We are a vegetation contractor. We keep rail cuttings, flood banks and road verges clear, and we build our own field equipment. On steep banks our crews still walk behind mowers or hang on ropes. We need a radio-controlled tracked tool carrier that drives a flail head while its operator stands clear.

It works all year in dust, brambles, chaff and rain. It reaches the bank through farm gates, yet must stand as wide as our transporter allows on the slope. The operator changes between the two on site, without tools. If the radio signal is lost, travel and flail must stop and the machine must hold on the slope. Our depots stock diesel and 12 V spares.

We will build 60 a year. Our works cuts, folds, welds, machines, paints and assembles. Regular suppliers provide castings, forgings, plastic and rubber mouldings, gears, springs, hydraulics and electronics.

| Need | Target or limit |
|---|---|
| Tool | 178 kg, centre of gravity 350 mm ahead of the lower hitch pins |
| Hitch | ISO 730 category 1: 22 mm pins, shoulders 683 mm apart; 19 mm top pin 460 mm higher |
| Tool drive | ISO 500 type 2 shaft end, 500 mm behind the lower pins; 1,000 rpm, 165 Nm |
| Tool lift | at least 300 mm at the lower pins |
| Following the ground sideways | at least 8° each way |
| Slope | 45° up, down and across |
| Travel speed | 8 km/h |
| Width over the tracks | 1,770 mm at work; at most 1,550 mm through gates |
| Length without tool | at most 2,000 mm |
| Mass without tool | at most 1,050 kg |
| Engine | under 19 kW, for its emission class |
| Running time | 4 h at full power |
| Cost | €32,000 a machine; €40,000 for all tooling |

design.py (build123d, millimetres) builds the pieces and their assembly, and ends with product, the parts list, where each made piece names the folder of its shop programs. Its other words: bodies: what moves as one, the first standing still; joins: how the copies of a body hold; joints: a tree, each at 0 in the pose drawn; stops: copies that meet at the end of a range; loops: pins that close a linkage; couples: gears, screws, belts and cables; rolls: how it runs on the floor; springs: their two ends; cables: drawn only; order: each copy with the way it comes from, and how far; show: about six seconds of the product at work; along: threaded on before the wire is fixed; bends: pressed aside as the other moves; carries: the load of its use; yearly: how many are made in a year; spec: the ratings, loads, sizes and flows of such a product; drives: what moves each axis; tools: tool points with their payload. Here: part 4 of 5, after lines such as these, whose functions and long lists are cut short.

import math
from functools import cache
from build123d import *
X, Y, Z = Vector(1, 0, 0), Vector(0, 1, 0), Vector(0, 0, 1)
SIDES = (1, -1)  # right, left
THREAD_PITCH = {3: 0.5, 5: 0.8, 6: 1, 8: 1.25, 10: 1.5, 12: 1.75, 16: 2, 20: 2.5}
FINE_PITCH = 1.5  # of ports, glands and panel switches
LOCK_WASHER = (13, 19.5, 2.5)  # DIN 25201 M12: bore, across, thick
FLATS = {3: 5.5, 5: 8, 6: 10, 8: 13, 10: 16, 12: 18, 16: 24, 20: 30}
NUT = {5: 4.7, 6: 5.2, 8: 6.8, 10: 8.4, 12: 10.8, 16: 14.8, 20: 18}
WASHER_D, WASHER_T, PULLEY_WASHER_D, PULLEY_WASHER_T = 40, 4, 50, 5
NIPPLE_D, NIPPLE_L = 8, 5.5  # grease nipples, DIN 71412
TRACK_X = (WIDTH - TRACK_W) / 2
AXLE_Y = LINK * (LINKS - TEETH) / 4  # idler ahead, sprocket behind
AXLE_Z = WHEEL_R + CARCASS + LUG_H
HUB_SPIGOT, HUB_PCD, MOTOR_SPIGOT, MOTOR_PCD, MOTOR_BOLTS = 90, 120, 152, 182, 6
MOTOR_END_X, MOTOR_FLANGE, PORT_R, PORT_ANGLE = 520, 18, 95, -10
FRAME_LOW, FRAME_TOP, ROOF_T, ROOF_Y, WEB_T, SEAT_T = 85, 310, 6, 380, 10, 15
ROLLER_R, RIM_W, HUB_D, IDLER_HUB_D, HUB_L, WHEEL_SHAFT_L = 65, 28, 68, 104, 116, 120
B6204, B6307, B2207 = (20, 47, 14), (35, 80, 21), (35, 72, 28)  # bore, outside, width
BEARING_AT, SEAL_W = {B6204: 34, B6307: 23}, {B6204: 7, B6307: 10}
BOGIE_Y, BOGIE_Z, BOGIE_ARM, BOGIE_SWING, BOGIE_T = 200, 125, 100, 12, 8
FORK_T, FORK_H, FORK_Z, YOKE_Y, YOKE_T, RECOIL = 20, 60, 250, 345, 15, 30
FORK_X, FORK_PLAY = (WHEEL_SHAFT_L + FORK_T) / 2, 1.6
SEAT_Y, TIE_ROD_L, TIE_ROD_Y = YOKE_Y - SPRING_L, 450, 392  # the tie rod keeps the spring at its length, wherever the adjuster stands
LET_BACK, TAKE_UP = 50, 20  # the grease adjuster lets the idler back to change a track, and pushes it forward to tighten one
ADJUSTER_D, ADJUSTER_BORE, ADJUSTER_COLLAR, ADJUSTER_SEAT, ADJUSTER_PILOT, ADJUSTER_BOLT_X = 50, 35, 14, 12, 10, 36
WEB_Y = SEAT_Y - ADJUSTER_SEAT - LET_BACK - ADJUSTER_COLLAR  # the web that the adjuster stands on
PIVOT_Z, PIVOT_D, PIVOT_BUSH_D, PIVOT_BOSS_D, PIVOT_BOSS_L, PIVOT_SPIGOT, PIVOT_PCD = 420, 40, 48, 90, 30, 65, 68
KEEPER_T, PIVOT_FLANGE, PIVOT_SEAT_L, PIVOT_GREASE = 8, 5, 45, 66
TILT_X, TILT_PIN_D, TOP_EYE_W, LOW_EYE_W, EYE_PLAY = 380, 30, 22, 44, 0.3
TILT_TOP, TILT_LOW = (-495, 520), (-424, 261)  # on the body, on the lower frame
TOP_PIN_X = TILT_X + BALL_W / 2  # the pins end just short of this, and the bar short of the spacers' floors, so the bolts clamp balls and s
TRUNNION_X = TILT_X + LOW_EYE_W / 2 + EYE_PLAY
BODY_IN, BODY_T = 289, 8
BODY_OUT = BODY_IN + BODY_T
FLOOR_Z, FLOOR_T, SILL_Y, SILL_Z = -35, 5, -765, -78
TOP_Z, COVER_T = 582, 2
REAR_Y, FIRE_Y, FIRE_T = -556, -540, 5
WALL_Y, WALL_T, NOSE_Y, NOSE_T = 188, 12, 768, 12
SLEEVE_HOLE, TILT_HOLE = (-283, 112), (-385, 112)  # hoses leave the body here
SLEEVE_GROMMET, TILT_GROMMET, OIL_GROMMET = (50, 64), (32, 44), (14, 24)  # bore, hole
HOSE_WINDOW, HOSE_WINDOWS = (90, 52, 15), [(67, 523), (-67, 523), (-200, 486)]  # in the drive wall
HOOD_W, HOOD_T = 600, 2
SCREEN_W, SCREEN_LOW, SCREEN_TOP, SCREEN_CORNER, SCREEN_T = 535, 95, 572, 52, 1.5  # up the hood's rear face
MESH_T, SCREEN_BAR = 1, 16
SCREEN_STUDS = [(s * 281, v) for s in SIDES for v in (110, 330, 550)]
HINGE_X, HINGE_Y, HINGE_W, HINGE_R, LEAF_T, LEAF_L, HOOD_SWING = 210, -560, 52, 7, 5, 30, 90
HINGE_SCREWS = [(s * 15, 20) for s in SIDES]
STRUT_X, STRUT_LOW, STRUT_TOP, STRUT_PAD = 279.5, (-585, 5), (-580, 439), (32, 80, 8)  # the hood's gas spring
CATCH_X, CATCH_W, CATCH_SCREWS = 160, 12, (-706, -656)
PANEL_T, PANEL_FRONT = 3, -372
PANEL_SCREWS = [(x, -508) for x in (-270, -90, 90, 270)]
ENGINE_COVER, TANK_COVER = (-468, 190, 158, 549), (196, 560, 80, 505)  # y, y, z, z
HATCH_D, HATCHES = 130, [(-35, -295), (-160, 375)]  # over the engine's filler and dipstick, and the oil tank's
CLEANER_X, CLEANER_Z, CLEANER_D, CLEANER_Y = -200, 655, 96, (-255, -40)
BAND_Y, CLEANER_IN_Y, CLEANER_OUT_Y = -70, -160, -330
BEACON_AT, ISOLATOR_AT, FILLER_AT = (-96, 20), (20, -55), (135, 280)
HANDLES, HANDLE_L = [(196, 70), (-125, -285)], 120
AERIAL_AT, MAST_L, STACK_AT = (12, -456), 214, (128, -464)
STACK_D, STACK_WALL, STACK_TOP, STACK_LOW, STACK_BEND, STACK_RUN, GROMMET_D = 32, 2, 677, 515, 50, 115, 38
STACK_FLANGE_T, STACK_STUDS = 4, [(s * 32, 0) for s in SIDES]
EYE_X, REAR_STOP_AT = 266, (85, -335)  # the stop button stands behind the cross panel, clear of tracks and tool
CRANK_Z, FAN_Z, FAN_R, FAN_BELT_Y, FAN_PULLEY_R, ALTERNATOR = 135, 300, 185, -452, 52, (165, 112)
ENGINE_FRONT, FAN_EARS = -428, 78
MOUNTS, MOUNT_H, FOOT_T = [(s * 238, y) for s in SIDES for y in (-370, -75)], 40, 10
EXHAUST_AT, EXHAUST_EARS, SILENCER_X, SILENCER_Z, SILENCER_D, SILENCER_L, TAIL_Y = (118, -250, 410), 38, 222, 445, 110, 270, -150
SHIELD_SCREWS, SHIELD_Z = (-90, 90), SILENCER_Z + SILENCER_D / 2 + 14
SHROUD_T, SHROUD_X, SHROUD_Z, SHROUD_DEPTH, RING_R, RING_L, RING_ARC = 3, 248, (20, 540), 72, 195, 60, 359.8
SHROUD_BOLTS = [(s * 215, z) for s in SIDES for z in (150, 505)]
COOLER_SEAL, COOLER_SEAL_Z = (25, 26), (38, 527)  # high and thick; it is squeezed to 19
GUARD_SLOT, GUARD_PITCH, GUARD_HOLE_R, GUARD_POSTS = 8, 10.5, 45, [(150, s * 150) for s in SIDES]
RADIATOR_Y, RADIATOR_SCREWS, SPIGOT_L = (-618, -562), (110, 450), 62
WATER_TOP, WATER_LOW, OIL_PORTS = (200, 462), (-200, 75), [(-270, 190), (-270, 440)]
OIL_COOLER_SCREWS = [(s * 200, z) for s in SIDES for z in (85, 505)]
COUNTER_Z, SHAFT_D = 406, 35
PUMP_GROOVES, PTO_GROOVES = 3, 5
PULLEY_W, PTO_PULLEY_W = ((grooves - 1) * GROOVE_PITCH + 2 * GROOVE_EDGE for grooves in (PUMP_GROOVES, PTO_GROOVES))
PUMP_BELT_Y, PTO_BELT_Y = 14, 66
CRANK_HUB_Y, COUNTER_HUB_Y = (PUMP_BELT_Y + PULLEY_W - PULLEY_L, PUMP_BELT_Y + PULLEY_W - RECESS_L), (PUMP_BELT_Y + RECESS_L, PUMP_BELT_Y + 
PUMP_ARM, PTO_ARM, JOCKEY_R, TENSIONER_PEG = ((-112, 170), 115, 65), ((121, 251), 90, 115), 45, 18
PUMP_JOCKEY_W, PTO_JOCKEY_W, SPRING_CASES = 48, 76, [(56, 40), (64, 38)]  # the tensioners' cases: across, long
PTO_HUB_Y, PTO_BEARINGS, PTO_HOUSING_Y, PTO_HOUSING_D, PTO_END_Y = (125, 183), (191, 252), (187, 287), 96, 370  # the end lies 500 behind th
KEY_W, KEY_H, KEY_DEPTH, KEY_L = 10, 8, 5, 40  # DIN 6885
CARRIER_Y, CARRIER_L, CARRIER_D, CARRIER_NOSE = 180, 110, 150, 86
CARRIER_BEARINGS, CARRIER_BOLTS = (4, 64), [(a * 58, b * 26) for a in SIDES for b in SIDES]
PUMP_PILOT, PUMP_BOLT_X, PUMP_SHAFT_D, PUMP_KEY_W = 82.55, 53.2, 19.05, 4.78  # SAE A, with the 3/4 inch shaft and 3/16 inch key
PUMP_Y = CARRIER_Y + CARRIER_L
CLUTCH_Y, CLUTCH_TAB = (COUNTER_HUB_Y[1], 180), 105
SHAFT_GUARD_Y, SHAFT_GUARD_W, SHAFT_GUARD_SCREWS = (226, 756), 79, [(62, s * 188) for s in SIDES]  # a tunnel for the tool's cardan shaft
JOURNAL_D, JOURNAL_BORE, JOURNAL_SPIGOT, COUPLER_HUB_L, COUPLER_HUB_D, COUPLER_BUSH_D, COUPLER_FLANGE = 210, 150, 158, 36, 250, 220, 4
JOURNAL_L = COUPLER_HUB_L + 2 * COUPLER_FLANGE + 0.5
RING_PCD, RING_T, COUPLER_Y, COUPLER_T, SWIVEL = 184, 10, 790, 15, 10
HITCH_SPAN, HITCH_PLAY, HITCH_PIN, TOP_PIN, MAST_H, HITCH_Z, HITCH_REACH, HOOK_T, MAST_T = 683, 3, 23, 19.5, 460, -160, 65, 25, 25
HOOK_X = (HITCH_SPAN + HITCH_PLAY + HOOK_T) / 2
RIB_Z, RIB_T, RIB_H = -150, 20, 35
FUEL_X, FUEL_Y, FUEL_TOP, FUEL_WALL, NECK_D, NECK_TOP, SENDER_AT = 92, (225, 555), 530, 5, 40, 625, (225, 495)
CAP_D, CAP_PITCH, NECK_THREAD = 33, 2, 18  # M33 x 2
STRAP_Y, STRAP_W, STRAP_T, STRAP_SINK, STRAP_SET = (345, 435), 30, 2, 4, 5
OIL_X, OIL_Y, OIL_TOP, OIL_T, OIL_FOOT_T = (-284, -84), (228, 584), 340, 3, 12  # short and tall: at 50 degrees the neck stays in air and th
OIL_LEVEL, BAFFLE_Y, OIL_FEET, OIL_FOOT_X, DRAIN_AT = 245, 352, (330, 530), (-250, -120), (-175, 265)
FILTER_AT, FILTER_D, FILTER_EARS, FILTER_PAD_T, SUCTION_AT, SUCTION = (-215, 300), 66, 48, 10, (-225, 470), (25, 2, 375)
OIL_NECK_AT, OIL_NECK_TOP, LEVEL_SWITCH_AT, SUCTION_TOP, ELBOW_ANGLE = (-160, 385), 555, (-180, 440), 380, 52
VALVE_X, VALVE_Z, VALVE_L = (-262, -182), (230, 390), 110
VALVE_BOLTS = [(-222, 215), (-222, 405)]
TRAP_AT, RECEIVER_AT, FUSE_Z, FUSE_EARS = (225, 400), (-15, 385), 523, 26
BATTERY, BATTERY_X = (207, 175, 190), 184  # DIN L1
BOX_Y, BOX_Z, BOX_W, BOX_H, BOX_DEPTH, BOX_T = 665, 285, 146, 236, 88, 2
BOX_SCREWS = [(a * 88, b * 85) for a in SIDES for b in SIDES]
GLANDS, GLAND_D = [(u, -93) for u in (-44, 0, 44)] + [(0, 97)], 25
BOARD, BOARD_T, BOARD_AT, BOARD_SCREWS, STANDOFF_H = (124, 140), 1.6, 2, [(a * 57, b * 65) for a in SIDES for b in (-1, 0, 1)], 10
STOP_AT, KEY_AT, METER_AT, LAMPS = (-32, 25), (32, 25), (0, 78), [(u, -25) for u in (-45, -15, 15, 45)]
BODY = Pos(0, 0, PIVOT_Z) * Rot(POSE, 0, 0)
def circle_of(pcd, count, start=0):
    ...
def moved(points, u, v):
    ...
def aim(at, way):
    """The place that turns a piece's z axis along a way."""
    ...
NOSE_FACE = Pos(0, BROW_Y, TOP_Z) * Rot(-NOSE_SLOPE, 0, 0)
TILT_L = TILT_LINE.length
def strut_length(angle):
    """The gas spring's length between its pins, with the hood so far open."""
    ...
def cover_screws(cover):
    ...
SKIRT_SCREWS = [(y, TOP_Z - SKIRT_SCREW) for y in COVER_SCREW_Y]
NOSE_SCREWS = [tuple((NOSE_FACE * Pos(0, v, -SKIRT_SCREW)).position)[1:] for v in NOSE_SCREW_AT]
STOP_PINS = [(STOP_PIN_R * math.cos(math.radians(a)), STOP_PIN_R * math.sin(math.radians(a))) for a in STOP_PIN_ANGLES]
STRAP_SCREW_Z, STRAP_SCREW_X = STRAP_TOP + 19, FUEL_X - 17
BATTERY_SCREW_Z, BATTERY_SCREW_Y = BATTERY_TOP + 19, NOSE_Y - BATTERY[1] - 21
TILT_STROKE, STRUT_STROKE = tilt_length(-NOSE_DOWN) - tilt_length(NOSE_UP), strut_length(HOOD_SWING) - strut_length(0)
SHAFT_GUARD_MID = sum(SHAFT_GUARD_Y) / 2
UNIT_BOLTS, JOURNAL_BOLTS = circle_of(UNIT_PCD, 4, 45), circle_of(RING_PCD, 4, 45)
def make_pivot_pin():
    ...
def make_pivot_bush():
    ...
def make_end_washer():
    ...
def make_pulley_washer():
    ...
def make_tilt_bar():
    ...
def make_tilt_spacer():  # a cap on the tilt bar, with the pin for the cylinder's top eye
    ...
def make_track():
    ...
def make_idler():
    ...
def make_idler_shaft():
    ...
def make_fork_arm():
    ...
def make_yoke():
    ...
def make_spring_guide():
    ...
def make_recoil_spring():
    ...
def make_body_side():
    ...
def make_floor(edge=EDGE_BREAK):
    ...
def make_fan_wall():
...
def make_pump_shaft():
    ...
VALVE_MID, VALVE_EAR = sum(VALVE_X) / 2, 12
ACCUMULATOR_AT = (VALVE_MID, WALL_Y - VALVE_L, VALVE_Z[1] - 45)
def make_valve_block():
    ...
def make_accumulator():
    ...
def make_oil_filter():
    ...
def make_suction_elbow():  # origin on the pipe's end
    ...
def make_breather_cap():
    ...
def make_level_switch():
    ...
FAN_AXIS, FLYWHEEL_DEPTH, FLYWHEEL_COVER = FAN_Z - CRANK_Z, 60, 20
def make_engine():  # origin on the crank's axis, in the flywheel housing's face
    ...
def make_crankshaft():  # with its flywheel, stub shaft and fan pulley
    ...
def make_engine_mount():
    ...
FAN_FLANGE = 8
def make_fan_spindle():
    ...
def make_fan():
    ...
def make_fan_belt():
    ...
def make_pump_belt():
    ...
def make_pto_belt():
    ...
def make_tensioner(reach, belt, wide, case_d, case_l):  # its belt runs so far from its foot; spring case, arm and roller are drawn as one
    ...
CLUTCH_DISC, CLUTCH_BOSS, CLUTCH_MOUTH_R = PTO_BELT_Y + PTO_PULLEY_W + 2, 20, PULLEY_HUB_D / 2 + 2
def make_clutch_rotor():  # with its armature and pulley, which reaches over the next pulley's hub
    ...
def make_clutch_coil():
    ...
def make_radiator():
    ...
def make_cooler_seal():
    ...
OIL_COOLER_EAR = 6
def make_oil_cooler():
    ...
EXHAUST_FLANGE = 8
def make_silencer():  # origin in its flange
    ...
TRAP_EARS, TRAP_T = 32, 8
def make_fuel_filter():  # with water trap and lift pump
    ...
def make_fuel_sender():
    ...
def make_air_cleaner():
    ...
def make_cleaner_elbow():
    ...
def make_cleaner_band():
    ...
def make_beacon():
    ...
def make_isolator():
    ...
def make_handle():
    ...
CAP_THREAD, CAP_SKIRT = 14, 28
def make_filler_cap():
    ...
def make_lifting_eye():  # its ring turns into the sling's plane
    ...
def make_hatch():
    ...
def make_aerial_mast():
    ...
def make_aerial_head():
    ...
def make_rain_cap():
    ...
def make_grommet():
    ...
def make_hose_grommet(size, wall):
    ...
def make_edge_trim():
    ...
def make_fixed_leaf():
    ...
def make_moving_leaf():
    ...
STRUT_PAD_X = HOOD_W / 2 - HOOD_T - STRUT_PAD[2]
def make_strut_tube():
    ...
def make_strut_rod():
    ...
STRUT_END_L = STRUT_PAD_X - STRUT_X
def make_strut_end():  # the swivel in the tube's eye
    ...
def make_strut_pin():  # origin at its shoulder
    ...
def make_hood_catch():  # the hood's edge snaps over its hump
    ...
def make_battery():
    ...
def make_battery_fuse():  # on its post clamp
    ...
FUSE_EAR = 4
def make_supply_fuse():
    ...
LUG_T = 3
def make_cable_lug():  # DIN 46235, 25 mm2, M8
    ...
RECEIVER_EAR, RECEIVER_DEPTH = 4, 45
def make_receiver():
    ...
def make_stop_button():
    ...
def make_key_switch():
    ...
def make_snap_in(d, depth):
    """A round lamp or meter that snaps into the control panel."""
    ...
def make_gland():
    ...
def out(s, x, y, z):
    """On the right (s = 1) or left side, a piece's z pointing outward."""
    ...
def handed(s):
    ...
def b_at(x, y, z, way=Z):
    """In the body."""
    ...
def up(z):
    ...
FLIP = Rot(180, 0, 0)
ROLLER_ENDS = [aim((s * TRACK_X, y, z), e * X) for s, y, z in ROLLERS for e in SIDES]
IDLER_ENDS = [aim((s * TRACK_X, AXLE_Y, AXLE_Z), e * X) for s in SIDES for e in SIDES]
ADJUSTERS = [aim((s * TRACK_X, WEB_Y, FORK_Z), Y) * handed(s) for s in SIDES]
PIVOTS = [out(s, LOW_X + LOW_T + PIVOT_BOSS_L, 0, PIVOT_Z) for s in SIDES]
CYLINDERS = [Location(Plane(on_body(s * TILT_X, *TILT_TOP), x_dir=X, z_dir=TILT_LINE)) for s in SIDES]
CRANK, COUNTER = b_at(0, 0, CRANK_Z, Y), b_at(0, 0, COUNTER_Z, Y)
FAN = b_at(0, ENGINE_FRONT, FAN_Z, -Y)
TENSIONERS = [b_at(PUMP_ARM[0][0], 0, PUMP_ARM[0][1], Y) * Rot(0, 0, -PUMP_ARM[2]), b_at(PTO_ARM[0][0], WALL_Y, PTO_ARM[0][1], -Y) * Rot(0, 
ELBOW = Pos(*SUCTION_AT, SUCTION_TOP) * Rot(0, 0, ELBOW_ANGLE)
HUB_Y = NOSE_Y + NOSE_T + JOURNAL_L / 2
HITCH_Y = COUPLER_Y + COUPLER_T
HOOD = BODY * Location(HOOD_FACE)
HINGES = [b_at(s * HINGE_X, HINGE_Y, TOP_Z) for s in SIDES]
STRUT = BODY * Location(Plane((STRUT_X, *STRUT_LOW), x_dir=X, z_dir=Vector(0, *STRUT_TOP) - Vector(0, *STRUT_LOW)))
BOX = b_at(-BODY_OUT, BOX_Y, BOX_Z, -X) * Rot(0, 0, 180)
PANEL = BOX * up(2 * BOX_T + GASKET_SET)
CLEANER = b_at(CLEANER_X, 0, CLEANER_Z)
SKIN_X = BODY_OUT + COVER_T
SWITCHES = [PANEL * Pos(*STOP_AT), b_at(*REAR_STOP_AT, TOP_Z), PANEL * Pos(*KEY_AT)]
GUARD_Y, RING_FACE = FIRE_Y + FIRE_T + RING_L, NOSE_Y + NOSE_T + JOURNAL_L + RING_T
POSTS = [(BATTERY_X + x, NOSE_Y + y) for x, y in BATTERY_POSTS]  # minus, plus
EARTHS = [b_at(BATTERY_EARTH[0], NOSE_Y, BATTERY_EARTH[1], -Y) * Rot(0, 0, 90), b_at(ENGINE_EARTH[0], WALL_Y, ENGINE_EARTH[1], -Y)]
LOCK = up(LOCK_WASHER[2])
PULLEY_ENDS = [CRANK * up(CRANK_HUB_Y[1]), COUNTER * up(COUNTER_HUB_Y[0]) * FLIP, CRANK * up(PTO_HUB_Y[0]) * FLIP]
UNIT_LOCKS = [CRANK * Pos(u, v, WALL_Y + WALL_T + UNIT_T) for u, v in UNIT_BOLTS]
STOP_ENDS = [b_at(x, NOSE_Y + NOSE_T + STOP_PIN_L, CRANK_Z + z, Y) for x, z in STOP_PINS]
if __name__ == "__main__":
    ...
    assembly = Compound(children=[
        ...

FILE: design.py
        *[end * up(BEARING_AT[B6204]) * make_outer_ring(B6204) for end in ROLLER_ENDS],  # Wheel bearing outer
        *[end * up(BEARING_AT[B6204] + B6204[2]) * make_circlip(B6204[1]) for end in ROLLER_ENDS],  # Wheel circlip
        *[end * up(HUB_L / 2 - SEAL_W[B6204]) * make_lip_seal(B6204) for end in ROLLER_ENDS],  # Wheel seal
        *[end * up(WHEEL_SHAFT_L / 2 + BOGIE_T) * make_bolt(12, 30) for end in ROLLER_ENDS],  # Wheel bolt
        *[out(s, TRACK_X, AXLE_Y, AXLE_Z) * make_idler() for s in SIDES],  # Idler
        *[out(s, TRACK_X, AXLE_Y, AXLE_Z) * make_idler_shaft() for s in SIDES],  # Idler shaft
        *[end * up(BEARING_AT[B6307]) * make_inner_ring(B6307) for end in IDLER_ENDS],  # Idler bearing inner
        *[end * up(BEARING_AT[B6307]) * make_outer_ring(B6307) for end in IDLER_ENDS],  # Idler bearing outer
        *[end * up(BEARING_AT[B6307] + B6307[2]) * make_circlip(B6307[1]) for end in IDLER_ENDS],  # Idler circlip
        *[end * up(HUB_L / 2 - SEAL_W[B6307]) * make_lip_seal(B6307) for end in IDLER_ENDS],  # Idler seal
        *[end * up(WHEEL_SHAFT_L / 2 + FORK_T) * make_bolt(16, 45) for end in IDLER_ENDS],  # Idler bolt
        *[Pos(s * TRACK_X + e * FORK_X, 0, 0) * make_fork_arm() for s in SIDES for e in SIDES],  # Fork arm
        *[Pos(s * TRACK_X, YOKE_Y + YOKE_T / 2, FORK_Z) * make_yoke() for s in SIDES],  # Yoke
        *[aim((s * TRACK_X, YOKE_Y, FORK_Z), -Y) * make_spring_guide() for s in SIDES],  # Spring guide
        *[aim((s * TRACK_X, SEAT_Y, FORK_Z), Y) * make_recoil_spring() for s in SIDES],  # Recoil spring
        *[aim((s * TRACK_X, TIE_ROD_Y, FORK_Z), Y) * make_rod(20, TIE_ROD_L) for s in SIDES],  # Tie rod
        *[aim((s * TRACK_X, YOKE_Y + YOKE_T + NUT[20], FORK_Z), Y) * make_nut(20, FLATS[20], 10) for s in SIDES],  # Yoke nut
        *[place * make_adjuster_barrel() for place in ADJUSTERS],  # Adjuster barrel
        *[place * up(SEAT_Y - WEB_Y) * make_adjuster_piston() for place in ADJUSTERS],  # Adjuster piston
        *[place * Pos(e * ADJUSTER_BOLT_X, 0, -SEAT_T) * FLIP * make_bolt(8, 25) for place in ADJUSTERS for e in SIDES],  # Adjuster bolt
        *[aim((s * TRACK_X, YOKE_Y + YOKE_T, FORK_Z), Y) * make_nut(20, FLATS[20], NUT[20]) for s in SIDES],  # Tension nut
        *[Pos(s * TRACK_X, 0, AXLE_Z) * make_track() for s in SIDES],  # Track

        *[b_at(s * (BODY_IN + BODY_T / 2), 0, 0) * make_body_side() for s in SIDES],  # Body side
        BODY * make_floor(),  # Floor-1
        b_at(0, FIRE_Y + FIRE_T / 2, 0) * make_fan_wall(),  # Fan wall-1
        b_at(0, FIRE_Y + FIRE_T, FAN_Z, Y) * make_fan_ring(),  # Fan ring-1
        b_at(0, WALL_Y + WALL_T / 2, 0) * make_drive_wall(),  # Drive wall-1
        b_at(0, NOSE_Y + NOSE_T / 2, 0) * make_nose_plate(),  # Nose plate-1
        b_at(0, 0, TOP_Z - PANEL_T) * make_rear_bar(),  # Rear bar-1
        b_at(0, WALL_Y + WALL_T / 2, TOP_Z - COVER_T) * make_lift_bar(),  # Lift bar-1
        *[b_at(x, WALL_Y + WALL_T / 2, z, Y) * make_edge_trim() for x, z in HOSE_WINDOWS],  # Edge trim
        *[BODY * out(s, BODY_OUT, 0, 0) * make_pivot_seat() for s in SIDES],  # Pivot seat
        *[BODY * out(s, BODY_OUT, 0, 0) * make_pivot_bush() for s in SIDES],  # Pivot bush
        *[BODY * out(s, BODY_IN + BODY_T / 2, *SLEEVE_HOLE) * make_hose_grommet(SLEEVE_GROMMET, BODY_T) for s in SIDES],  # Sleeve grommet
        *[BODY * out(s, BODY_IN + BODY_T / 2, *TILT_HOLE) * make_hose_grommet(TILT_GROMMET, BODY_T) for s in SIDES],  # Tilt grommet
        *[b_at(x, FIRE_Y + FIRE_T / 2, z, Y) * make_hose_grommet(OIL_GROMMET, FIRE_T) for x, z in OIL_PORTS],  # Cooler grommet
        *[place * make_pivot_pin() for place in PIVOTS],  # Pivot pin
        *[place * up(KEEPER_T) * make_nipple() for place in PIVOTS],  # Pivot nipple
        *[place * Pos(u, v, KEEPER_T) * make_bolt(8, 20) for place in PIVOTS for u, v in circle_of(PIVOT_PCD, 3)],  # Keeper bolt
        b_at(0, *TILT_TOP, X) * make_tilt_bar(),  # Tilt bar-1
        *[BODY * out(s, BODY_OUT, *TILT_TOP) * make_tilt_spacer() for s in SIDES],  # Tilt spacer
        *[place * make_tilt_barrel() for place in CYLINDERS],  # Tilt barrel
        *[BODY * out(s, TILT_X, *TILT_TOP) * make_tilt_ball() for s in SIDES],  # Tilt ball
        *[place * up(TILT_L) * make_tilt_rod() for place in CYLINDERS],  # Tilt rod
        *[place * make_end_washer() for s in SIDES for place in (BODY * out(s, TOP_PIN_X, *TILT_TOP), out(s, TRUNNION_X, *TILT_LOW))],  # Tilt washer
        *[out(s, TRUNNION_X + WASHER_T, *TILT_LOW) * make_bolt(12, 25) for s in SIDES],  # Tilt bolt
        *[BODY * out(s, TOP_PIN_X + WASHER_T, *TILT_TOP) * make_bolt(12, 65) for s in SIDES],  # Tilt bar bolt

        *[b_at(x, y, FLOOR_Z) * make_engine_mount() for x, y in MOUNTS],  # Engine mount
        *[b_at(x, y, FLOOR_Z - FLOOR_T, -Z) * make_bolt(10, 16) for x, y in MOUNTS],  # Mount bolt
        b_at(0, 0, CRANK_Z) * make_engine(),  # Engine-1
        CRANK * make_crankshaft(),  # Crankshaft-1
        *[b_at(x, y, FLOOR_Z + MOUNT_H + FOOT_T) * make_bolt(10, 20) for x, y in MOUNTS],  # Engine bolt
        FAN * make_fan_spindle(),  # Fan spindle-1
        FAN * make_fan(),  # Fan-1
        *[FAN * Pos(s * FAN_EARS, 0, FAN_FLANGE) * make_bolt(8, 20) for s in SIDES],  # Fan bolt
        b_at(0, FAN_BELT_Y, CRANK_Z, -Y) * make_fan_belt(),  # Fan belt-1
        *[b_at(0, FIRE_Y + FIRE_T, FAN_Z, Y) * handed(s) * Pos(u, v) * make_guard_post() for s in SIDES for u, v in GUARD_POSTS],  # Guard post
        *[b_at(0, GUARD_Y, FAN_Z, Y) * handed(s) * make_fan_guard() for s in SIDES],  # Fan guard
        *[b_at(0, GUARD_Y + COVER_T, FAN_Z, Y) * handed(s) * Pos(u, v) * make_bolt(5, 10) for s in SIDES for u, v in GUARD_POSTS],  # Fan guard bolt
        b_at(0, FIRE_Y, 0) * make_shroud(),  # Shroud-1
        *[b_at(x, FIRE_Y - SHROUD_T, z, -Y) * make_bolt(8, 20) for x, z in SHROUD_BOLTS],  # Shroud bolt
        *[b_at(x, FIRE_Y + FIRE_T, z, Y) * make_lock_nut(8) for x, z in SHROUD_BOLTS],  # Shroud nut
        *[b_at(0, FIRE_Y - SHROUD_T, z) * make_cooler_seal() for z in COOLER_SEAL_Z],  # Cooler seal
        b_at(0, RADIATOR_Y[1], 0) * make_radiator(),  # Radiator-1
        *[BODY * out(s, SHROUD_X, sum(RADIATOR_Y) / 2, z) * make_bolt(8, 16) for s in SIDES for z in RADIATOR_SCREWS],  # Radiator bolt
        b_at(0, RADIATOR_Y[0], 0) * make_oil_cooler(),  # Oil cooler-1
        *[b_at(x, RADIATOR_Y[0] - OIL_COOLER_EAR, z, -Y) * make_bolt(6, 16) for x, z in OIL_COOLER_SCREWS],  # Oil cooler bolt
        b_at(*EXHAUST_AT) * make_silencer(),  # Silencer-1
        *[b_at(*EXHAUST_AT) * Pos(0, s * EXHAUST_EARS, EXHAUST_FLANGE) * make_bolt(8, 20) for s in SIDES],  # Silencer bolt
        b_at(SILENCER_X, EXHAUST_AT[1], SHIELD_Z + 1.5) * make_heat_shield(),  # Heat shield-1
        *[b_at(SILENCER_X, EXHAUST_AT[1] + y, SHIELD_Z + 1.5) * make_screw(6, 10) for y in SHIELD_SCREWS],  # Shield screw

        *[place * make_belt_pulley() for place in (CRANK * up(PUMP_BELT_Y + PULLEY_W) * FLIP, COUNTER * up(PUMP_BELT_Y))],  # Belt pulley
        *[b_at(SHAFT_D / 2 - KEY_DEPTH, y, z, X) * make_key() for y, z in [(CRANK_KEY, CRANK_Z), *[(y, COUNTER_Z) for y in COUNTER_KEYS], (PTO_KEY, CRANK_Z)]],  # Pulley key
        *[place * make_pulley_washer() for place in PULLEY_ENDS],  # Pulley washer
        *[place * up(PULLEY_WASHER_T) * make_ring(*LOCK_WASHER) for place in PULLEY_ENDS],  # Pulley lock washer
        *[place * up(PULLEY_WASHER_T) * LOCK * make_bolt(12, 30) for place in PULLEY_ENDS],  # Pulley bolt
        b_at(0, PUMP_BELT_Y + PULLEY_W / 2, CRANK_Z, -Y) * make_pump_belt(),  # Pump belt-1
        TENSIONERS[0] * make_tensioner(PUMP_ARM[1], PUMP_BELT_Y + PULLEY_W / 2, PUMP_JOCKEY_W, *SPRING_CASES[0]),  # Pump tensioner-1
        TENSIONERS[1] * make_tensioner(PTO_ARM[1], WALL_Y - PTO_BELT_Y - PTO_PULLEY_W / 2, PTO_JOCKEY_W, *SPRING_CASES[1]),  # PTO tensioner-1
        *[place * up(long) * make_bolt(10, 55) for place, (_, long) in zip(TENSIONERS, SPRING_CASES)],  # Tensioner bolt
        COUNTER * make_countershaft(),  # Countershaft-1
        COUNTER * up(CARRIER_Y) * make_pump_carrier(),  # Pump carrier-1
        *[COUNTER * up(CARRIER_Y + z) * make_inner_ring(B2207) for z in CARRIER_BEARINGS],  # Carrier bearing inner
        *[COUNTER * up(CARRIER_Y + z) * make_outer_ring(B2207) for z in CARRIER_BEARINGS],  # Carrier bearing outer
        COUNTER * up(CARRIER_Y + CARRIER_BEARINGS[1] + B2207[2]) * make_circlip(B2207[1]),  # Carrier circlip-1
        *[COUNTER * Pos(u, v, WALL_Y) * FLIP * make_ring(10.5, 20, 2) for u, v in CARRIER_BOLTS],  # Carrier washer
        *[COUNTER * Pos(u, v, WALL_Y - 2) * FLIP * make_bolt(10, 35) for u, v in CARRIER_BOLTS],  # Carrier bolt
        b_at(0, PUMP_Y, COUNTER_Z) * make_pump(),  # Pump-1
        b_at(0, PUMP_Y, COUNTER_Z) * make_pump_shaft(),  # Pump shaft-1
        *[COUNTER * Pos(s * PUMP_BOLT_X, 0, PUMP_Y + PUMP_FLANGE) * make_bolt(10, 30) for s in SIDES],  # Pump bolt
        COUNTER * make_clutch_rotor(),  # Clutch rotor-1
        COUNTER * make_clutch_coil(),  # Clutch coil-1
        COUNTER * Pos(CLUTCH_TAB, 0, WALL_Y - CLUTCH_BOSS) * FLIP * make_bolt(8, 30),  # Clutch bolt-1
        b_at(0, PTO_BELT_Y + PTO_PULLEY_W / 2, CRANK_Z, -Y) * make_pto_belt(),  # PTO belt-1
        CRANK * up(PTO_BELT_Y) * make_pto_pulley(),  # PTO pulley-1
        CRANK * make_pto_shaft(),  # PTO shaft-1
        CRANK * up(PTO_HUB_Y[1]) * make_pto_spacer(),  # PTO spacer-1
        CRANK * make_pto_housing(),  # PTO housing-1
        *[CRANK * up(y) * make_inner_ring(B6307) for y in PTO_BEARINGS],  # PTO bearing inner
        *[CRANK * up(y) * make_outer_ring(B6307) for y in PTO_BEARINGS],  # PTO bearing outer
        CRANK * up(PTO_BEARINGS[1] + B6307[2]) * make_circlip(B6307[1]),  # PTO circlip-1
        CRANK * up(PTO_HOUSING_Y[1] - SEAL_W[B6307]) * make_lip_seal(B6307),  # PTO seal-1
        *[place * make_ring(*LOCK_WASHER) for place in UNIT_LOCKS],  # Unit lock washer
        *[place * LOCK * make_bolt(12, 30) for place in UNIT_LOCKS],  # Unit bolt
        *[b_at(0, SHAFT_GUARD_MID, 0) * handed(s) * make_shaft_guard() for s in SIDES],  # Shaft guard
        *[b_at(s * x, SHAFT_GUARD_MID + y, FLOOR_Z + COVER_T) * make_screw(5, 8) for s in SIDES for x, y in SHAFT_GUARD_SCREWS],  # Shaft guard screw

        CRANK * up(NOSE_Y + NOSE_T) * make_journal(),  # Journal-1
        *[CRANK * Pos(u, v, NOSE_Y) * FLIP * make_bolt(12, 35) for u, v in JOURNAL_BOLTS],  # Journal bolt
        CRANK * up(HUB_Y) * make_coupler_hub(),  # Coupler hub-1
        *[b_at(0, HUB_Y, CRANK_Z, e * Y) * up(COUPLER_HUB_L / 2) * make_coupler_bush() for e in SIDES],  # Coupler bush
        b_at(0, COUPLER_Y + COUPLER_T / 2, CRANK_Z) * make_coupler_plate(),  # Coupler plate-1
        CRANK * up(NOSE_Y + NOSE_T + JOURNAL_L) * make_retaining_ring(),  # Retaining ring-1
        CRANK * Pos(*JOURNAL_GREASE, RING_FACE) * make_nipple(),  # Journal nipple-1
        *[CRANK * Pos(u, v, RING_FACE) * make_bolt(10, 30) for u, v in circle_of(RING_PCD, 4)],  # Ring bolt
        *[b_at(x, NOSE_Y + NOSE_T, CRANK_Z + z, Y) * make_stop_pin() for x, z in STOP_PINS],  # Stop pin
        *[place * make_end_washer() for place in STOP_ENDS],  # Stop washer
        *[place * up(WASHER_T) * make_ring(*LOCK_WASHER) for place in STOP_ENDS],  # Stop lock washer
        *[place * up(WASHER_T) * LOCK * make_bolt(12, 45) for place in STOP_ENDS],  # Stop bolt
        *[b_at(s * HOOK_X, HITCH_Y, CRANK_Z + HITCH_Z) * make_hook() for s in SIDES],  # Hook

        *[b_at(s * HOOK_X, HITCH_Y + HOOK_L, CRANK_Z + HITCH_Z + KEEPER_Z, Y) * make_bolt(10, 65) for s in SIDES],  # Hook bolt
        b_at(0, HITCH_Y, CRANK_Z + HITCH_Z + MAST_H) * make_mast_lug(),  # Mast lug-1
        b_at(0, HITCH_Y, CRANK_Z + RIB_Z) * make_coupler_rib(),  # Coupler rib-1

        BODY * make_fuel_tank(),  # Fuel tank-1
        b_at(*SENDER_AT, FUEL_TOP) * make_fuel_sender(),  # Fuel sender-1
        b_at(*FILLER_AT, NECK_TOP) * make_filler_cap(),  # Filler cap-1
        *[b_at(0, y, 0) * make_tank_strap() for y in STRAP_Y],  # Tank strap
        *[b_at(*at, way) * make_screw(5, 8) for y in STRAP_Y for at, way in (((STRAP_SCREW_X, y, FLOOR_Z + STRAP_T), Z), ((BODY_IN - STRAP_T, y, STRAP_SCREW_Z), -X))],  # Tank strap screw
        b_at(TRAP_AT[0], WALL_Y, TRAP_AT[1]) * make_fuel_filter(),  # Fuel filter-1
        *[b_at(TRAP_AT[0] + s * TRAP_EARS, WALL_Y - TRAP_T, TRAP_AT[1], -Y) * make_bolt(8, 20) for s in SIDES],  # Fuel filter bolt
        BODY * make_oil_tank_shell(),  # Oil tank shell-1
        *[b_at(0, y, 0) * make_oil_tank_end() for y in (OIL_Y[0] + 1.5 * OIL_T, OIL_Y[1] - 1.5 * OIL_T)],  # Oil tank end
        BODY * make_oil_tank_tray(),  # Oil tank tray-1
        *[b_at(0, y, FLOOR_Z) * make_oil_tank_foot() for y in OIL_FEET],  # Oil tank foot
        b_at(0, BAFFLE_Y, 0) * make_oil_baffle(),  # Oil baffle-1
        b_at(*SUCTION_AT, SUCTION_TOP, -Z) * make_suction_pipe(),  # Suction pipe-1
        BODY * ELBOW * make_suction_elbow(),  # Suction elbow-1
        b_at(*OIL_NECK_AT, OIL_NECK_TOP) * make_oil_neck(),  # Oil neck-1
        b_at(*OIL_NECK_AT, OIL_NECK_TOP) * make_breather_cap(),  # Breather cap-1
        b_at(*LEVEL_SWITCH_AT, OIL_TOP + DRAIN_T) * make_drain_boss(),  # Switch boss-1
        b_at(*LEVEL_SWITCH_AT, OIL_TOP + DRAIN_T) * make_level_switch(),  # Level switch-1
        b_at(*FILTER_AT, OIL_TOP) * make_filter_pad(),  # Filter pad-1
        b_at(*DRAIN_AT, OIL_LOW) * make_drain_boss(),  # Drain boss-1
        b_at(*DRAIN_AT, OIL_LOW - DRAIN_T, -Z) * make_drain_plug(),  # Drain plug-1
        *[b_at(x, y, FLOOR_Z - FLOOR_T, -Z) * make_bolt(8, 16) for x in OIL_FOOT_X for y in OIL_FEET],  # Oil tank bolt
        b_at(*FILTER_AT, OIL_TOP + FILTER_PAD_T) * make_oil_filter(),  # Oil filter-1
        *[b_at(FILTER_AT[0] + s * FILTER_EARS, FILTER_AT[1], OIL_TOP + FILTER_PAD_T + 10) * make_screw(6, 16) for s in SIDES],  # Oil filter screw
        b_at(0, WALL_Y, 0) * make_valve_block(),  # Valve block-1
        *[b_at(x, WALL_Y - VALVE_EAR, z, -Y) * make_bolt(8, 25) for x, z in VALVE_BOLTS],  # Valve bolt
        b_at(*ACCUMULATOR_AT, -Y) * make_accumulator(),  # Accumulator-1

        b_at(BATTERY_X, NOSE_Y, FLOOR_Z) * make_battery(),  # Battery-1
        b_at(BATTERY_X, 0, 0) * make_battery_strap(),  # Battery strap-1
        *[b_at(BATTERY_X, *at, way) * make_screw(5, 8) for at, way in (((BATTERY_SCREW_Y, FLOOR_Z + STRAP_T), Z), ((NOSE_Y - STRAP_T, BATTERY_SCREW_Z), -Y))],  # Battery screw
        b_at(*POSTS[1], FLOOR_Z + BATTERY[2] - 22) * make_battery_fuse(),  # Battery fuse-1
        b_at(0, WALL_Y, FUSE_Z) * make_supply_fuse(),  # Supply fuse-1
        *[b_at(0, WALL_Y - FUSE_EAR, FUSE_Z + s * FUSE_EARS, -Y) * make_screw(5, 12) for s in SIDES],  # Fuse screw
        *[place * make_cable_lug() for place in EARTHS],  # Earth lug
        *[place * up(LUG_T) * make_bolt(8, 12) for place in EARTHS],  # Earth bolt
        b_at(RECEIVER_AT[0], NOSE_Y, RECEIVER_AT[1]) * make_receiver(),  # Receiver-1
        *[b_at(RECEIVER_AT[0] + s * 72, NOSE_Y - RECEIVER_EAR, RECEIVER_AT[1] + 20, -Y) * make_screw(6, 12) for s in SIDES],  # Receiver screw
        BOX * make_control_box(),  # Control box-1
        *[BOX * Pos(0, e * (BOX_H - BOX_T) / 2, 0) * make_box_end() for e in SIDES],  # Box end
        *[BOX * Pos(u, v + BOARD_AT, -BOX_DEPTH) * make_ring(3, STANDOFF_D, STANDOFF_H) for u, v in BOARD_SCREWS],  # Standoff
        BOX * Pos(0, BOARD_AT, STANDOFF_H - BOX_DEPTH) * make_controller_board(),  # Controller board-1
        *[BOX * Pos(u, v + BOARD_AT, STANDOFF_H - BOX_DEPTH + BOARD_T) * make_screw(3, 6) for u, v in BOARD_SCREWS],  # Board screw
        *[BOX * Pos(u, v, -BOX_DEPTH) * FLIP * make_gland() for u, v in GLANDS],  # Gland
        *[BOX * Pos(u, v, BOX_FLOOR) * make_nut(GLAND_D, 30, 5) for u, v in GLANDS],  # Gland nut
        BOX * up(BOX_T) * make_box_gasket(),  # Box gasket-1
        PANEL * up(-BOX_T) * make_control_panel(),  # Control panel-1
        *[place * make_stop_button() for place in SWITCHES[:2]],  # Stop button
        SWITCHES[2] * make_key_switch(),  # Key switch-1
        *[place * up(-BOX_T) * FLIP * make_nut(22, 27, 5) for place in SWITCHES],  # Switch nut
        PANEL * Pos(*METER_AT) * make_snap_in(52, 35),  # Hour meter-1
        *[PANEL * Pos(*at) * make_snap_in(12, 25) for at in LAMPS],  # Warning lamp
        b_at(BODY_OUT, BOX_Y, BOX_Z, X) * make_service_lid(),  # Service lid-1
        *[place * Pos(u, v) * make_screw(6, 12) for place in (b_at(SKIN_X, BOX_Y, BOX_Z, X), PANEL) for u, v in BOX_SCREWS],  # Lid screw

        BODY * make_cross_panel(),  # Cross panel-1
        *[b_at(x, y, TOP_Z) * make_screw(6, 12) for x, y in PANEL_SCREWS],  # Panel screw
        b_at(*AERIAL_AT, TOP_Z) * make_aerial_mast(),  # Aerial mast-1
        b_at(*AERIAL_AT, TOP_Z) * make_aerial_head(),  # Aerial head-1
        b_at(*AERIAL_AT, TOP_Z - PANEL_T, -Z) * make_nut(12, FLATS[12], 6),  # Aerial nut-1
        b_at(*STACK_AT, TOP_Z) * make_grommet(),  # Grommet-1
        b_at(*STACK_AT, STACK_TOP) * make_intake_stack(),  # Intake stack-1
        b_at(*STACK_AT, TOP_Z - PANEL_T) * make_stack_flange(),  # Stack flange-1
        *[b_at(x, y, TOP_Z, -Z) * make_stud(5, 16) for x, y in moved(STACK_STUDS, *STACK_AT)],  # Stack stud
        *[b_at(x, y, TOP_Z - PANEL_T - STACK_FLANGE_T, -Z) * make_lock_nut(5) for x, y in moved(STACK_STUDS, *STACK_AT)],  # Stack nut
        b_at(*STACK_AT, STACK_TOP) * make_rain_cap(),  # Rain cap-1
        b_at(0, 0, TOP_Z) * make_top_cover(),  # Top cover-1
        *[b_at(x, y, TOP_Z) * make_hatch() for x, y in HATCHES],  # Hatch
        CLEANER * make_air_cleaner(),  # Air cleaner-1
        CLEANER * make_cleaner_elbow(),  # Cleaner elbow-1
        CLEANER * Pos(0, BAND_Y) * make_cleaner_band(),  # Cleaner band-1
        b_at(*BEACON_AT, TOP_Z) * make_beacon(),  # Beacon-1
        b_at(*ISOLATOR_AT, TOP_Z) * make_isolator(),  # Isolator-1
        *[b_at(x, y, TOP_Z) * make_handle() for x, y in HANDLES],  # Handle
        *[b_at(x, y, TOP_Z - COVER_T, -Z) * make_screw(6, 12) for x, y in TOP_SCREWS],  # Fitting screw
        *[b_at(s * EYE_X, WALL_Y + WALL_T / 2, TOP_Z) * make_lifting_eye() for s in SIDES],  # Lifting eye
        BODY * NOSE_FACE * make_nose_cover(),  # Nose cover-1
        *[BODY * out(s, SKIN_X, y, z) * make_screw(6, 10) for s in SIDES for y, z in SKIRT_SCREWS + NOSE_SCREWS],  # Skirt screw
        b_at(BODY_OUT + COVER_T / 2, 0, 0) * make_exhaust_cover(),  # Exhaust cover-1
        b_at(-BODY_OUT - COVER_T / 2, 0, 0) * make_engine_cover(),  # Engine cover-1
        *[b_at(s * (BODY_OUT + COVER_T / 2), 0, 0) * make_tank_cover() for s in SIDES],  # Tank cover
        *[BODY * out(s, SKIN_X, y, z) * make_screw(6, 10) for s in SIDES for y, z in cover_screws(ENGINE_COVER) + cover_screws(TANK_COVER)],  # Cover screw
        BODY * make_hood(),  # Hood-1
        *[b_at(s * (HOOD_W - HOOD_T) / 2, 0, 0) * make_hood_cheek() for s in SIDES],  # Hood cheek
        HOOD * up(-HOOD_T) * make_screen_mesh(),  # Screen mesh-1
        HOOD * up(-HOOD_T - MESH_T) * make_screen(),  # Screen-1
        *[HOOD * Pos(u, v) * FLIP * make_stud(5, 12) for u, v in SCREEN_STUDS],  # Screen stud
        *[HOOD * Pos(u, v, -HOOD_T - MESH_T - SCREEN_T) * FLIP * make_lock_nut(5) for u, v in SCREEN_STUDS],  # Screen nut
        *[place * make_fixed_leaf() for place in HINGES],  # Fixed leaf
        *[place * make_moving_leaf() for place in HINGES],  # Moving leaf
        *[place * Pos(u, e * v, LEAF_T) * make_screw(6, 16) for e in SIDES for place in HINGES for u, v in HINGE_SCREWS],  # Hinge screw
        *[place * Pos(u, -v, -HOOD_T) * FLIP * make_lock_nut(6) for place in HINGES for u, v in HINGE_SCREWS],  # Hinge nut
        b_at(STRUT_PAD_X, *STRUT_TOP, X) * make_strut_pad(),  # Strut pad-1
        STRUT * make_strut_rod(),  # Strut rod-1
        STRUT * up(strut_length(0)) * make_strut_tube(),  # Strut tube-1
        b_at(STRUT_X, *STRUT_TOP, X) * make_strut_end(),  # Strut end-1
        b_at(BODY_IN, *STRUT_LOW, -X) * make_strut_pin(),  # Strut pin-1
        b_at(HOOD_W / 2, *STRUT_TOP, X) * make_screw(8, 20),  # Strut screw-1
        *[b_at(s * CATCH_X, 0, 0) * make_hood_catch() for s in SIDES],  # Hood catch
        *[b_at(s * CATCH_X, y, FLOOR_Z - FLOOR_T, -Z) * make_screw(5, 10) for s in SIDES for y in CATCH_SCREWS],  # Catch screw
    ])


# ---------------------------------------------------------------- the product: pieces

CREAM, DARK, GREY, ORANGE, BLACK = "#e6e0cf paint", "#39424d paint", "#4a5564 paint", "#e8701a paint", "#17181a paint"
ZINC, STEEL, BRONZE, PLASTIC, RUBBER = "zinc steel", "steel", "bronze", "black plastic", "black rubber"
S355, S235, DC01, C45, ALLOY = "structural steel S355", "mild steel S235", "steel DC01", "steel C45", "alloy steel 42CrMo4"
HANDS = ("right", "left")


def made(material, finish, names, **more):
    return {name: {"folder": name.lower().replace(" ", "_"), "material": material, "finish": finish, **more} for name in names.split(", ")}


def standard(size, names):
    return {name: {"bought": size} for name in names.split(", ")}


def bought(names, what, finish, grams, threads=(), material="steel", **more):
    return {name: {"bought": what, "finish": finish, "material": material, "grams": grams, **({"threads": list(threads)} if threads else {}), **more} for name in names.split(", ")}


def thread(d, at, way, length, pitch=None, male=False):
    return {"male": male, "d": d, "pitch": pitch or THREAD_PITCH[d], "from": list(at), "to": list(Vector(at) + way * length)}


MOTOR = "radial piston motor 255 cm3, 280 bar, with spring-applied brake"
RAM, TILT = "hydraulic cylinder 50/25 x 195 with lock valve", f"hydraulic cylinder 40/25 x {TILT_STROKE:.0f} with spherical eye and load-holding valve with pilot port"
ADJUSTER, BALL_BEARING = f"grease track adjuster {ADJUSTER_BORE} x {LET_BACK + TAKE_UP} with spring seat", "sealed ball bearing 6307-2RS/C3"
ENGINE = "three-cylinder diesel engine 18.4 kW at 3000 rpm with CAN governor, 12 V starter, 40 A alternator, start and glow relays"
PUMP = "tandem axial piston pump 2 x 12 cm3 with 12 V solenoids, charge pump and gear pump 4.5 cm3, SAE A"
FAN_UNIT, CLUTCH = "reversing fan 370 mm on its spindle", f"electromagnetic clutch and brake 12 V 4 A 120 Nm with pulley {PTO_GROOVES} SPA 100"
HINGE, AERIAL, AIR_CLEANER = "butt hinge 52 x 60", "aerial 433 MHz on a stud mast", "dry air cleaner 4 inch with rubber elbow"
GAS_SPRING, SPHERICAL = f"locking gas spring 8/18 x {STRUT_STROKE:.0f}, 250 N, with swivel eye", "sealed spherical roller bearing BS2-2207-2RS/C3"

PIECES = {
    **made(S355, DARK, "Lower side, Cross tube, Belly plate, Tower brace, Ram anchor, Trunnion, Pivot boss, Guide tube, Guide lug, Inner plate, Outer plate, Roof, Fork web, Spring web, Stop bar, "
                       "Ram lug, Front pad, Socket, End plate, Bogie plate, Bogie tube, Fork arm, Yoke, Spring guide, Coupler hub, Coupler plate, Coupler rib, Hook, Mast lug"),
    **made(S355, CREAM, "Body side, Floor, Fan wall, Drive wall, Nose plate, Rear bar, Lift bar, Pivot seat"),
    **made(S235, CREAM, "Right bracket, Left bracket, Bracket cheek, Front bracket"),
    **made(S235, ZINC, "Bogie washer, Tilt washer, Stop washer", folder="end_washer"),
    **made(S235, ZINC, "Pulley washer"),
    **made(S355, ZINC, "Journal, Pump carrier, PTO housing, PTO spacer"),
    **made(S355, BLACK, "Retaining ring"),
    **made(ALLOY, ZINC, "Pivot pin, Bogie pin, Tilt bar, Tilt spacer, Stop pin"),
    **made(ALLOY, STEEL, "Wheel shaft, Idler shaft, Countershaft"),
    **made(C45, "blackened steel", "PTO shaft, Belt pulley"),
    **made(ALLOY, "chrome", "Slide bar"),  # quenched and tempered
    **made("phosphor bronze", BRONZE, "Guide bush, Pivot bush, Bogie bush, Coupler bush"),
    **made("phosphor bronze", DARK, "Wiper bush"),
    **made("wear steel 450 HB", BLACK, "Sprocket"),
    **made("ductile iron", BLACK, "Roller, Idler, PTO pulley"),
    **made("spring steel", BLACK, "Recoil spring"),
    **made(DC01, ORANGE, "Hood, Hood cheek"),
    **made(S235, ORANGE, "Strut pad"),
    **made(DC01, BLACK, "Screen, Fan guard"),
    **made(S355, GREY, "Cross panel"),
    **made(S235, CREAM, "Top cover"),
    **made(DC01, CREAM, "Fan ring, Nose cover, Engine cover, Exhaust cover, Tank cover, Service lid"),
    **made(DC01, DARK, "Control box, Box end, Control panel, Shaft guard"),
    **made(DC01, ZINC, "Tank strap, Battery strap"),
    **made(S235, DARK, "Sprocket guard, Shroud, Oil tank shell, Oil tank end, Oil tank tray, Oil tank foot, Oil baffle, Suction pipe, Filter pad"),
    **made(S235, DARK, "Drain boss, Switch boss", folder="drain_boss", threads=[thread(12, (0, 0, 0), -Z, DRAIN_T, FINE_PITCH)]),
    **made(S235, DARK, "Oil neck", threads=[thread(CAP_D, (0, 0, 0), -Z, NECK_THREAD, CAP_PITCH)]),
    **made(S235, BLACK, "Intake stack, Stack flange"),
    **made("rubber EPDM", RUBBER, "Box gasket"),
    **made("stainless steel 304", "stainless steel", "Heat shield"),
    **made("HDPE", PLASTIC, "Fuel tank", threads=[thread(CAP_D, (*FILLER_AT, NECK_TOP), -Z, NECK_THREAD, CAP_PITCH)]),
    **made("FR4", "green", "Controller board"),

    # Bolts from M10 up are of class 10.9; those without a lock washer or lock nut go in with thread locker, which is not drawn
    **standard("ISO4017 M20x80", "Ram bolt"),
    **standard("ISO4017 M16x50", "Front bar bolt"),
    **standard("ISO4017 M16x45", "Idler bolt"),
    **standard("ISO4017 M16x40", "Rear bar bolt"),
    **standard("ISO4017 M12x45", "Stop bolt"),
    **standard("ISO4017 M12x40", "Motor bolt, Sprocket bolt"),
    **standard("ISO4017 M12x35", "Journal bolt"),
    **standard("ISO4017 M12x30", "Wheel bolt, Guide bolt, Unit bolt, Pulley bolt"),
    **standard("ISO4017 M12x25", "Bogie bolt, Tilt bolt"),
    **standard("ISO4017 M12x65", "Tilt bar bolt"),
    **standard("ISO4017 M10x65", "Hook bolt"),
    **standard("ISO4017 M10x55", "Tensioner bolt"),
    **standard("ISO4017 M10x35", "Carrier bolt"),
    **standard("ISO4017 M10x30", "Ring bolt, Pump bolt"),
    **standard("ISO4017 M10x25", "End plate bolt"),
    **standard("ISO4017 M10x20", "Engine bolt"),
    **standard("ISO4017 M10x16", "Mount bolt"),
    **standard("ISO4017 M8x30", "Clutch bolt"),
    **standard("ISO4017 M8x25", "Valve bolt, Adjuster bolt"),
    **standard("ISO4017 M8x20", "Keeper bolt, Fan bolt, Silencer bolt, Fuel filter bolt, Shroud bolt"),
    **standard("ISO4017 M8x16", "Radiator bolt, Oil tank bolt"),
    **standard("ISO4017 M8x12", "Earth bolt"),
    **standard("ISO4017 M6x16", "Oil cooler bolt"),
    **standard("ISO4017 M5x10", "Fan guard bolt"),
    **standard("ISO7380 M8x20", "Strut screw"),
    **standard("ISO7380 M8x12", "Guard screw"),
    **standard("ISO7380 M6x16", "Oil filter screw, Hinge screw"),
    **standard("ISO7380 M6x12", "Receiver screw, Lid screw, Panel screw, Fitting screw"),
    **standard("ISO7380 M6x10", "Shield screw, Skirt screw, Cover screw"),
    **standard("ISO7380 M5x12", "Fuse screw"),
    **standard("ISO7380 M5x10", "Catch screw"),
    **standard("ISO7380 M5x8", "Shaft guard screw, Tank strap screw, Battery screw"),
    **standard("ISO7380 M3x6", "Board screw"),
    **standard("ISO7040 M20", "Ram nut"),
    **standard("ISO7040 M8", "Shroud nut"),
    **standard("ISO7040 M6", "Hinge nut"),
    **standard("ISO7040 M5", "Screen nut, Stack nut"),
    **standard("ISO4032 M20", "Tension nut"),
    **standard("ISO4035 M20", "Yoke nut"),
    **standard("ISO4035 M12", "Aerial nut"),
    **standard("ISO7089 M10", "Carrier washer"),
    **standard(f"ROD M20x{TIE_ROD_L}", "Tie rod"),
    **standard("STUD M5x16", "Stack stud"),
    **standard("STUD M5x12", "Screen stud"),
    **standard(f"STANDOFF M3x{STANDOFF_H}", "Standoff"),
    **standard("BEARING 6204", "Wheel bearing inner, Wheel bearing outer"),

    **bought("Track", "rubber track 230 x 72 x 46 with steel cords and cores", RUBBER, 50000, material="rubber"),
    **bought("Motor", MOTOR, "#b8995a paint", 22000, [thread(12, (u, v, 0), -Z, MOTOR_FLANGE) for u, v in circle_of(MOTOR_PCD, MOTOR_BOLTS)], "cast iron"),
    **bought("Motor hub", MOTOR, STEEL, 7000, [thread(12, (u, v, HUB_FACE), -Z, HUB_FLANGE) for u, v in circle_of(HUB_PCD, MOTOR_BOLTS)]),
    **bought("Ram barrel", RAM, DARK, 3900),
    **bought("Ram rod", RAM, "chrome", 1850),
    **bought("Tilt barrel", TILT, BLACK, 4400),
    **bought("Tilt rod", TILT, "chrome", 2500),
    **bought("Tilt ball", TILT, STEEL, 70),
    **bought("Adjuster barrel", ADJUSTER, BLACK, 1600, [thread(8, (s * ADJUSTER_BOLT_X, 0, 0), Z, ADJUSTER_COLLAR) for s in SIDES]),
    **bought("Adjuster piston", ADJUSTER, ZINC, 1500, [thread(20, (0, 0, ADJUSTER_PILOT), -Z, 26)]),
    **bought("Wiper", "rod wiper 55 x 63 x 8", RUBBER, 8, material="TPU"),
    **bought("Wheel seal", "shaft seal 20 x 47 x 7", RUBBER, 14, material="rubber NBR"),
    **bought("Idler seal, PTO seal", "shaft seal 35 x 80 x 10", RUBBER, 50, material="rubber NBR"),
    **bought("Bogie seal", "V-ring 40 A", RUBBER, 4, material="rubber NBR"),
    **bought("Wheel circlip", "circlip DIN 472 47 x 1.75", "blackened steel", 7, material="spring steel", flexible=True),
    **bought("Idler circlip, PTO circlip", "circlip DIN 472 80 x 2.5", "blackened steel", 22, material="spring steel", flexible=True),
    **bought("Idler bearing inner, PTO bearing inner", BALL_BEARING, STEEL, 140),
    **bought("Idler bearing outer, PTO bearing outer", BALL_BEARING, STEEL, 320),
    **bought("Carrier circlip", "circlip DIN 472 72 x 2.5", "blackened steel", 18, material="spring steel", flexible=True),
    **bought("Carrier bearing inner", SPHERICAL, STEEL, 170),
    **bought("Carrier bearing outer", SPHERICAL, STEEL, 350),
    **bought("Guide lock washer, Sprocket lock washer, Pulley lock washer, Unit lock washer, Stop lock washer", "wedge lock washer pair DIN 25201 M12", ZINC, 3),
    **bought("Guide nipple, Pivot nipple, Bogie nipple, Journal nipple", "grease nipple DIN 71412 A M8", ZINC, 4, [thread(NIPPLE_D, (0, 0, 0), -Z, NIPPLE_L, male=True)]),
    **bought("Pulley key", "parallel key DIN 6885 A 10 x 8 x 40", STEEL, 24),
    **bought("Engine", ENGINE, "#55606a paint", 82000, [thread(8, at, way, 18) for s in SIDES for at, way in (
        ((s * FAN_EARS, ENGINE_FRONT, FAN_AXIS), Y), ((EXHAUST_AT[0], EXHAUST_AT[1] + s * EXHAUST_EARS, EXHAUST_AT[2] - CRANK_Z), -Z))]
             + [thread(10, (PUMP_ARM[0][0], 0, PUMP_ARM[0][1] - CRANK_Z), -Y, 16)], "cast iron"),
    **bought("Crankshaft", ENGINE, STEEL, 24000, [thread(12, (0, 0, CRANK_HUB_Y[1] - 1), -Z, 25)]),
    **bought("Engine mount", "captive cone mount 56 x 40, 1.2 kN/mm, M10 both ends", RUBBER, 320, [thread(10, (0, 0, 0), Z, 14), thread(10, (0, 0, MOUNT_H), -Z, 14)], "rubber NR"),
    **bought("Fan spindle", FAN_UNIT, STEEL, 800),
    **bought("Fan", FAN_UNIT, PLASTIC, 3200, material="PA6-GF30"),
    **bought("Fan belt", "cogged V-belt XPA", RUBBER, 110, material="rubber"),
    **bought("Pump belt", "banded cogged V-belt 3 XPA 1007", RUBBER, 440, material="rubber"),
    **bought("PTO belt", f"banded cogged V-belt {PTO_GROOVES} XPA 1232", RUBBER, 900, material="rubber"),
    **bought("Pump tensioner", "sprung belt tensioner, arm 115, 400 N, with 90 mm back roller", ZINC, 1600),
    **bought("PTO tensioner", f"sprung belt tensioner, arm 90, 600 N, with 90 x {PTO_JOCKEY_W} mm back roller", ZINC, 1900),
    **bought("Guard post", f"hexagon spacer M5 x {RING_L}, male and female", ZINC, 24, [thread(5, (0, 0, 0), -Z, FIRE_T, male=True), thread(5, (0, 0, RING_L), -Z, 10)]),
    **bought("Cooler seal", "self-adhesive foam strip 25 x 26", RUBBER, 30, material="foam"),
    **bought("Radiator", "water cooler 490 x 515 for 20 kW", BLACK, 9000, [thread(8, (s * (SHROUD_X - SHROUD_T), (RADIATOR_Y[0] - RADIATOR_Y[1]) / 2, z), -s * X, 16) for s in SIDES for z in RADIATOR_SCREWS]
             + [thread(6, (x, RADIATOR_Y[0] - RADIATOR_Y[1], z), Y, 14) for x, z in OIL_COOLER_SCREWS], "aluminium"),
    **bought("Oil cooler", "oil cooler 530 x 370 for 6 kW", BLACK, 7000, material="aluminium"),
    **bought("Silencer", "exhaust silencer 110 x 270 with flange", BLACK, 5000,
             [thread(6, (SILENCER_X - EXHAUST_AT[0], y, SHIELD_Z - EXHAUST_AT[2]), -Z, 13) for y in SHIELD_SCREWS]),
    **bought("Pump", PUMP, BLACK, 26500, material="cast iron"),
    **bought("Pump shaft", PUMP, STEEL, 220),
    **bought("Clutch coil", CLUTCH, ZINC, 2000),
    **bought("Clutch rotor", CLUTCH, STEEL, 5100),
    **bought("Valve block", "hydraulic valve block with nine 12 V 1.2 A coils, relief at 200 bar and at 120 bar for the tilt, and a pilot port for float", "aluminium", 9000, [thread(16, (VALVE_MID, -VALVE_L, ACCUMULATOR_AT[2]), Y, 18, FINE_PITCH)], "aluminium"),
    **bought("Accumulator", "diaphragm accumulator 0.5 l, 210 bar", BLACK, 2200, [thread(16, (0, 0, 0), -Z, 14, FINE_PITCH, male=True)]),
    **bought("Oil filter", "tank-top return filter, 10 micron", BLACK, 1100, material="aluminium"),
    **bought("Drain plug", "screw plug DIN 7604 M12 x 1.5 with copper ring", ZINC, 20, [thread(12, (0, 0, 0), -Z, DRAIN_T, FINE_PITCH, male=True)]),
    **bought("Level switch", "oil level and temperature switch M12 x 1.5, 12 V", "stainless steel", 90, [thread(12, (0, 0, 0), -Z, DRAIN_T, FINE_PITCH, male=True)], "stainless steel 304"),
    **bought("Breather cap", "filler cap M33 x 2 with breather and dipstick", PLASTIC, 90, [thread(CAP_D, (0, 0, 0), -Z, CAP_THREAD, CAP_PITCH, male=True)], "PA6"),
    **bought("Suction elbow", "cutting-ring elbow for 25 mm tube with 25 mm hose tail", ZINC, 420),
    **bought("Fuel filter", "fuel filter with water trap and 12 V lift pump", "aluminium", 900, material="aluminium"),
    **bought("Fuel sender", "fuel level sender with pick-up and return, in a rubber bush", PLASTIC, 250, material="rubber NBR"),  # only its bush is of rubber
    **bought("Filler cap", "vented filler cap M33 x 2 with roll-over valve", PLASTIC, 45, [thread(CAP_D, (0, 0, 0), -Z, CAP_THREAD, CAP_PITCH, male=True)], "HDPE"),
    **bought("Air cleaner", AIR_CLEANER, CREAM, 1100),
    **bought("Cleaner elbow", AIR_CLEANER, RUBBER, 300, material="rubber EPDM"),
    **bought("Cleaner band", "clamp band 4 inch", PLASTIC, 120, [thread(6, (s * 25, 0, TOP_Z - CLEANER_Z), Z, 14) for s in SIDES], "PA6-GF30"),
    **bought("Beacon", "LED beacon 12 V 6 W", "#e39a3b plastic", 160, [thread(6, (s * 22, 0, 0), Z, 14) for s in SIDES], "PC"),
    **bought("Isolator", "battery isolator switch 12 V 250 A", PLASTIC, 220, [thread(6, (0, s * 28, 0), Z, 13) for s in SIDES], "PA6-GF30"),
    **bought("Handle", "bow handle 12 x 120", "stainless steel", 180, [thread(6, (0, s * HANDLE_L / 2, 0), Z, 14) for s in SIDES], "stainless steel 304"),
    **bought("Lifting eye", "swivel eye bolt M16, 1.5 t in any direction", ZINC, 300, [thread(16, (0, 0, 0), -Z, 24, male=True)]),
    **bought("Hatch", "snap-in inspection cover 130 mm", "#e6e0cf plastic", 45, material="PP"),
    **bought("Screen mesh", "perforated sheet Rv 2-3, 1 mm, 40% open, cut to size", BLACK, 1350),
    **bought("Aerial mast", AERIAL, "stainless steel", 150, [thread(12, (0, 0, 0), -Z, 14, male=True)], "stainless steel 304"),
    **bought("Aerial head", AERIAL, PLASTIC, 70, material="ASA"),
    **bought("Rain cap", "intake rain cap with hose clamp for 32 mm tube", PLASTIC, 220, material="PP"),
    **bought("Grommet", "grommet 32 x 38", RUBBER, 12, material="rubber EPDM"),
    **bought("Sleeve grommet", "grommet 50 x 64 for 8 mm plate", RUBBER, 24, material="rubber NBR"),
    **bought("Tilt grommet", "grommet 32 x 44 for 8 mm plate", RUBBER, 14, material="rubber NBR"),
    **bought("Cooler grommet", "grommet 14 x 24 for 5 mm plate", RUBBER, 5, material="rubber NBR"),
    **bought("Edge trim", "grommet 90 x 52 for 12 mm plate", RUBBER, 14, material="rubber NBR"),
    **bought("Fixed leaf", HINGE, BLACK, 90, material="zinc"),
    **bought("Moving leaf", HINGE, BLACK, 60, material="zinc"),
    **bought("Strut tube", GAS_SPRING, BLACK, 230),
    **bought("Strut rod", GAS_SPRING, "chrome", 150),
    **bought("Strut end", GAS_SPRING, ZINC, 15, [thread(8, (0, 0, STRUT_END_L), -Z, 14)]),
    **bought("Strut pin", "shoulder screw 10 x 19, M8", ZINC, 25, [thread(8, (0, 0, 0), -Z, BODY_T, male=True)]),
    **bought("Hood catch", "rubber snap catch 60 N with M5 inserts", RUBBER, 25, [thread(5, (0, y, FLOOR_Z), Z, 6) for y in CATCH_SCREWS], "rubber EPDM"),
    **bought("Battery", "starter battery 12 V 50 Ah, DIN L1", PLASTIC, 12500, material="PP"),
    **bought("Battery fuse", "fuse 12 V 200 A on a battery post clamp", "#c0281e plastic", 140, material="brass"),
    **bought("Supply fuse", "bolt-down fuse 12 V 30 A in its holder", PLASTIC, 40, material="PA6-GF30"),
    **bought("Earth lug", "cable lug DIN 46235, 25 mm2, M8", ZINC, 15, material="copper"),
    **bought("Receiver", "radio receiver 433 MHz, 12 V 0.2 A, with CAN output and two stop contacts that open on stop or lost signal", "#d9b521 plastic", 650, material="PA6-GF30"),
    **bought("Stop button", "emergency stop switch 22 mm, two opening contacts, 12 V 3 A", "#c0281e plastic", 70, [thread(22, (0, 0, 0), -Z, 14, FINE_PITCH, male=True)], "PA6"),
    **bought("Key switch", "key switch 22 mm, 12 V 5 A", PLASTIC, 80, [thread(22, (0, 0, 0), -Z, 14, FINE_PITCH, male=True)], "PA6"),
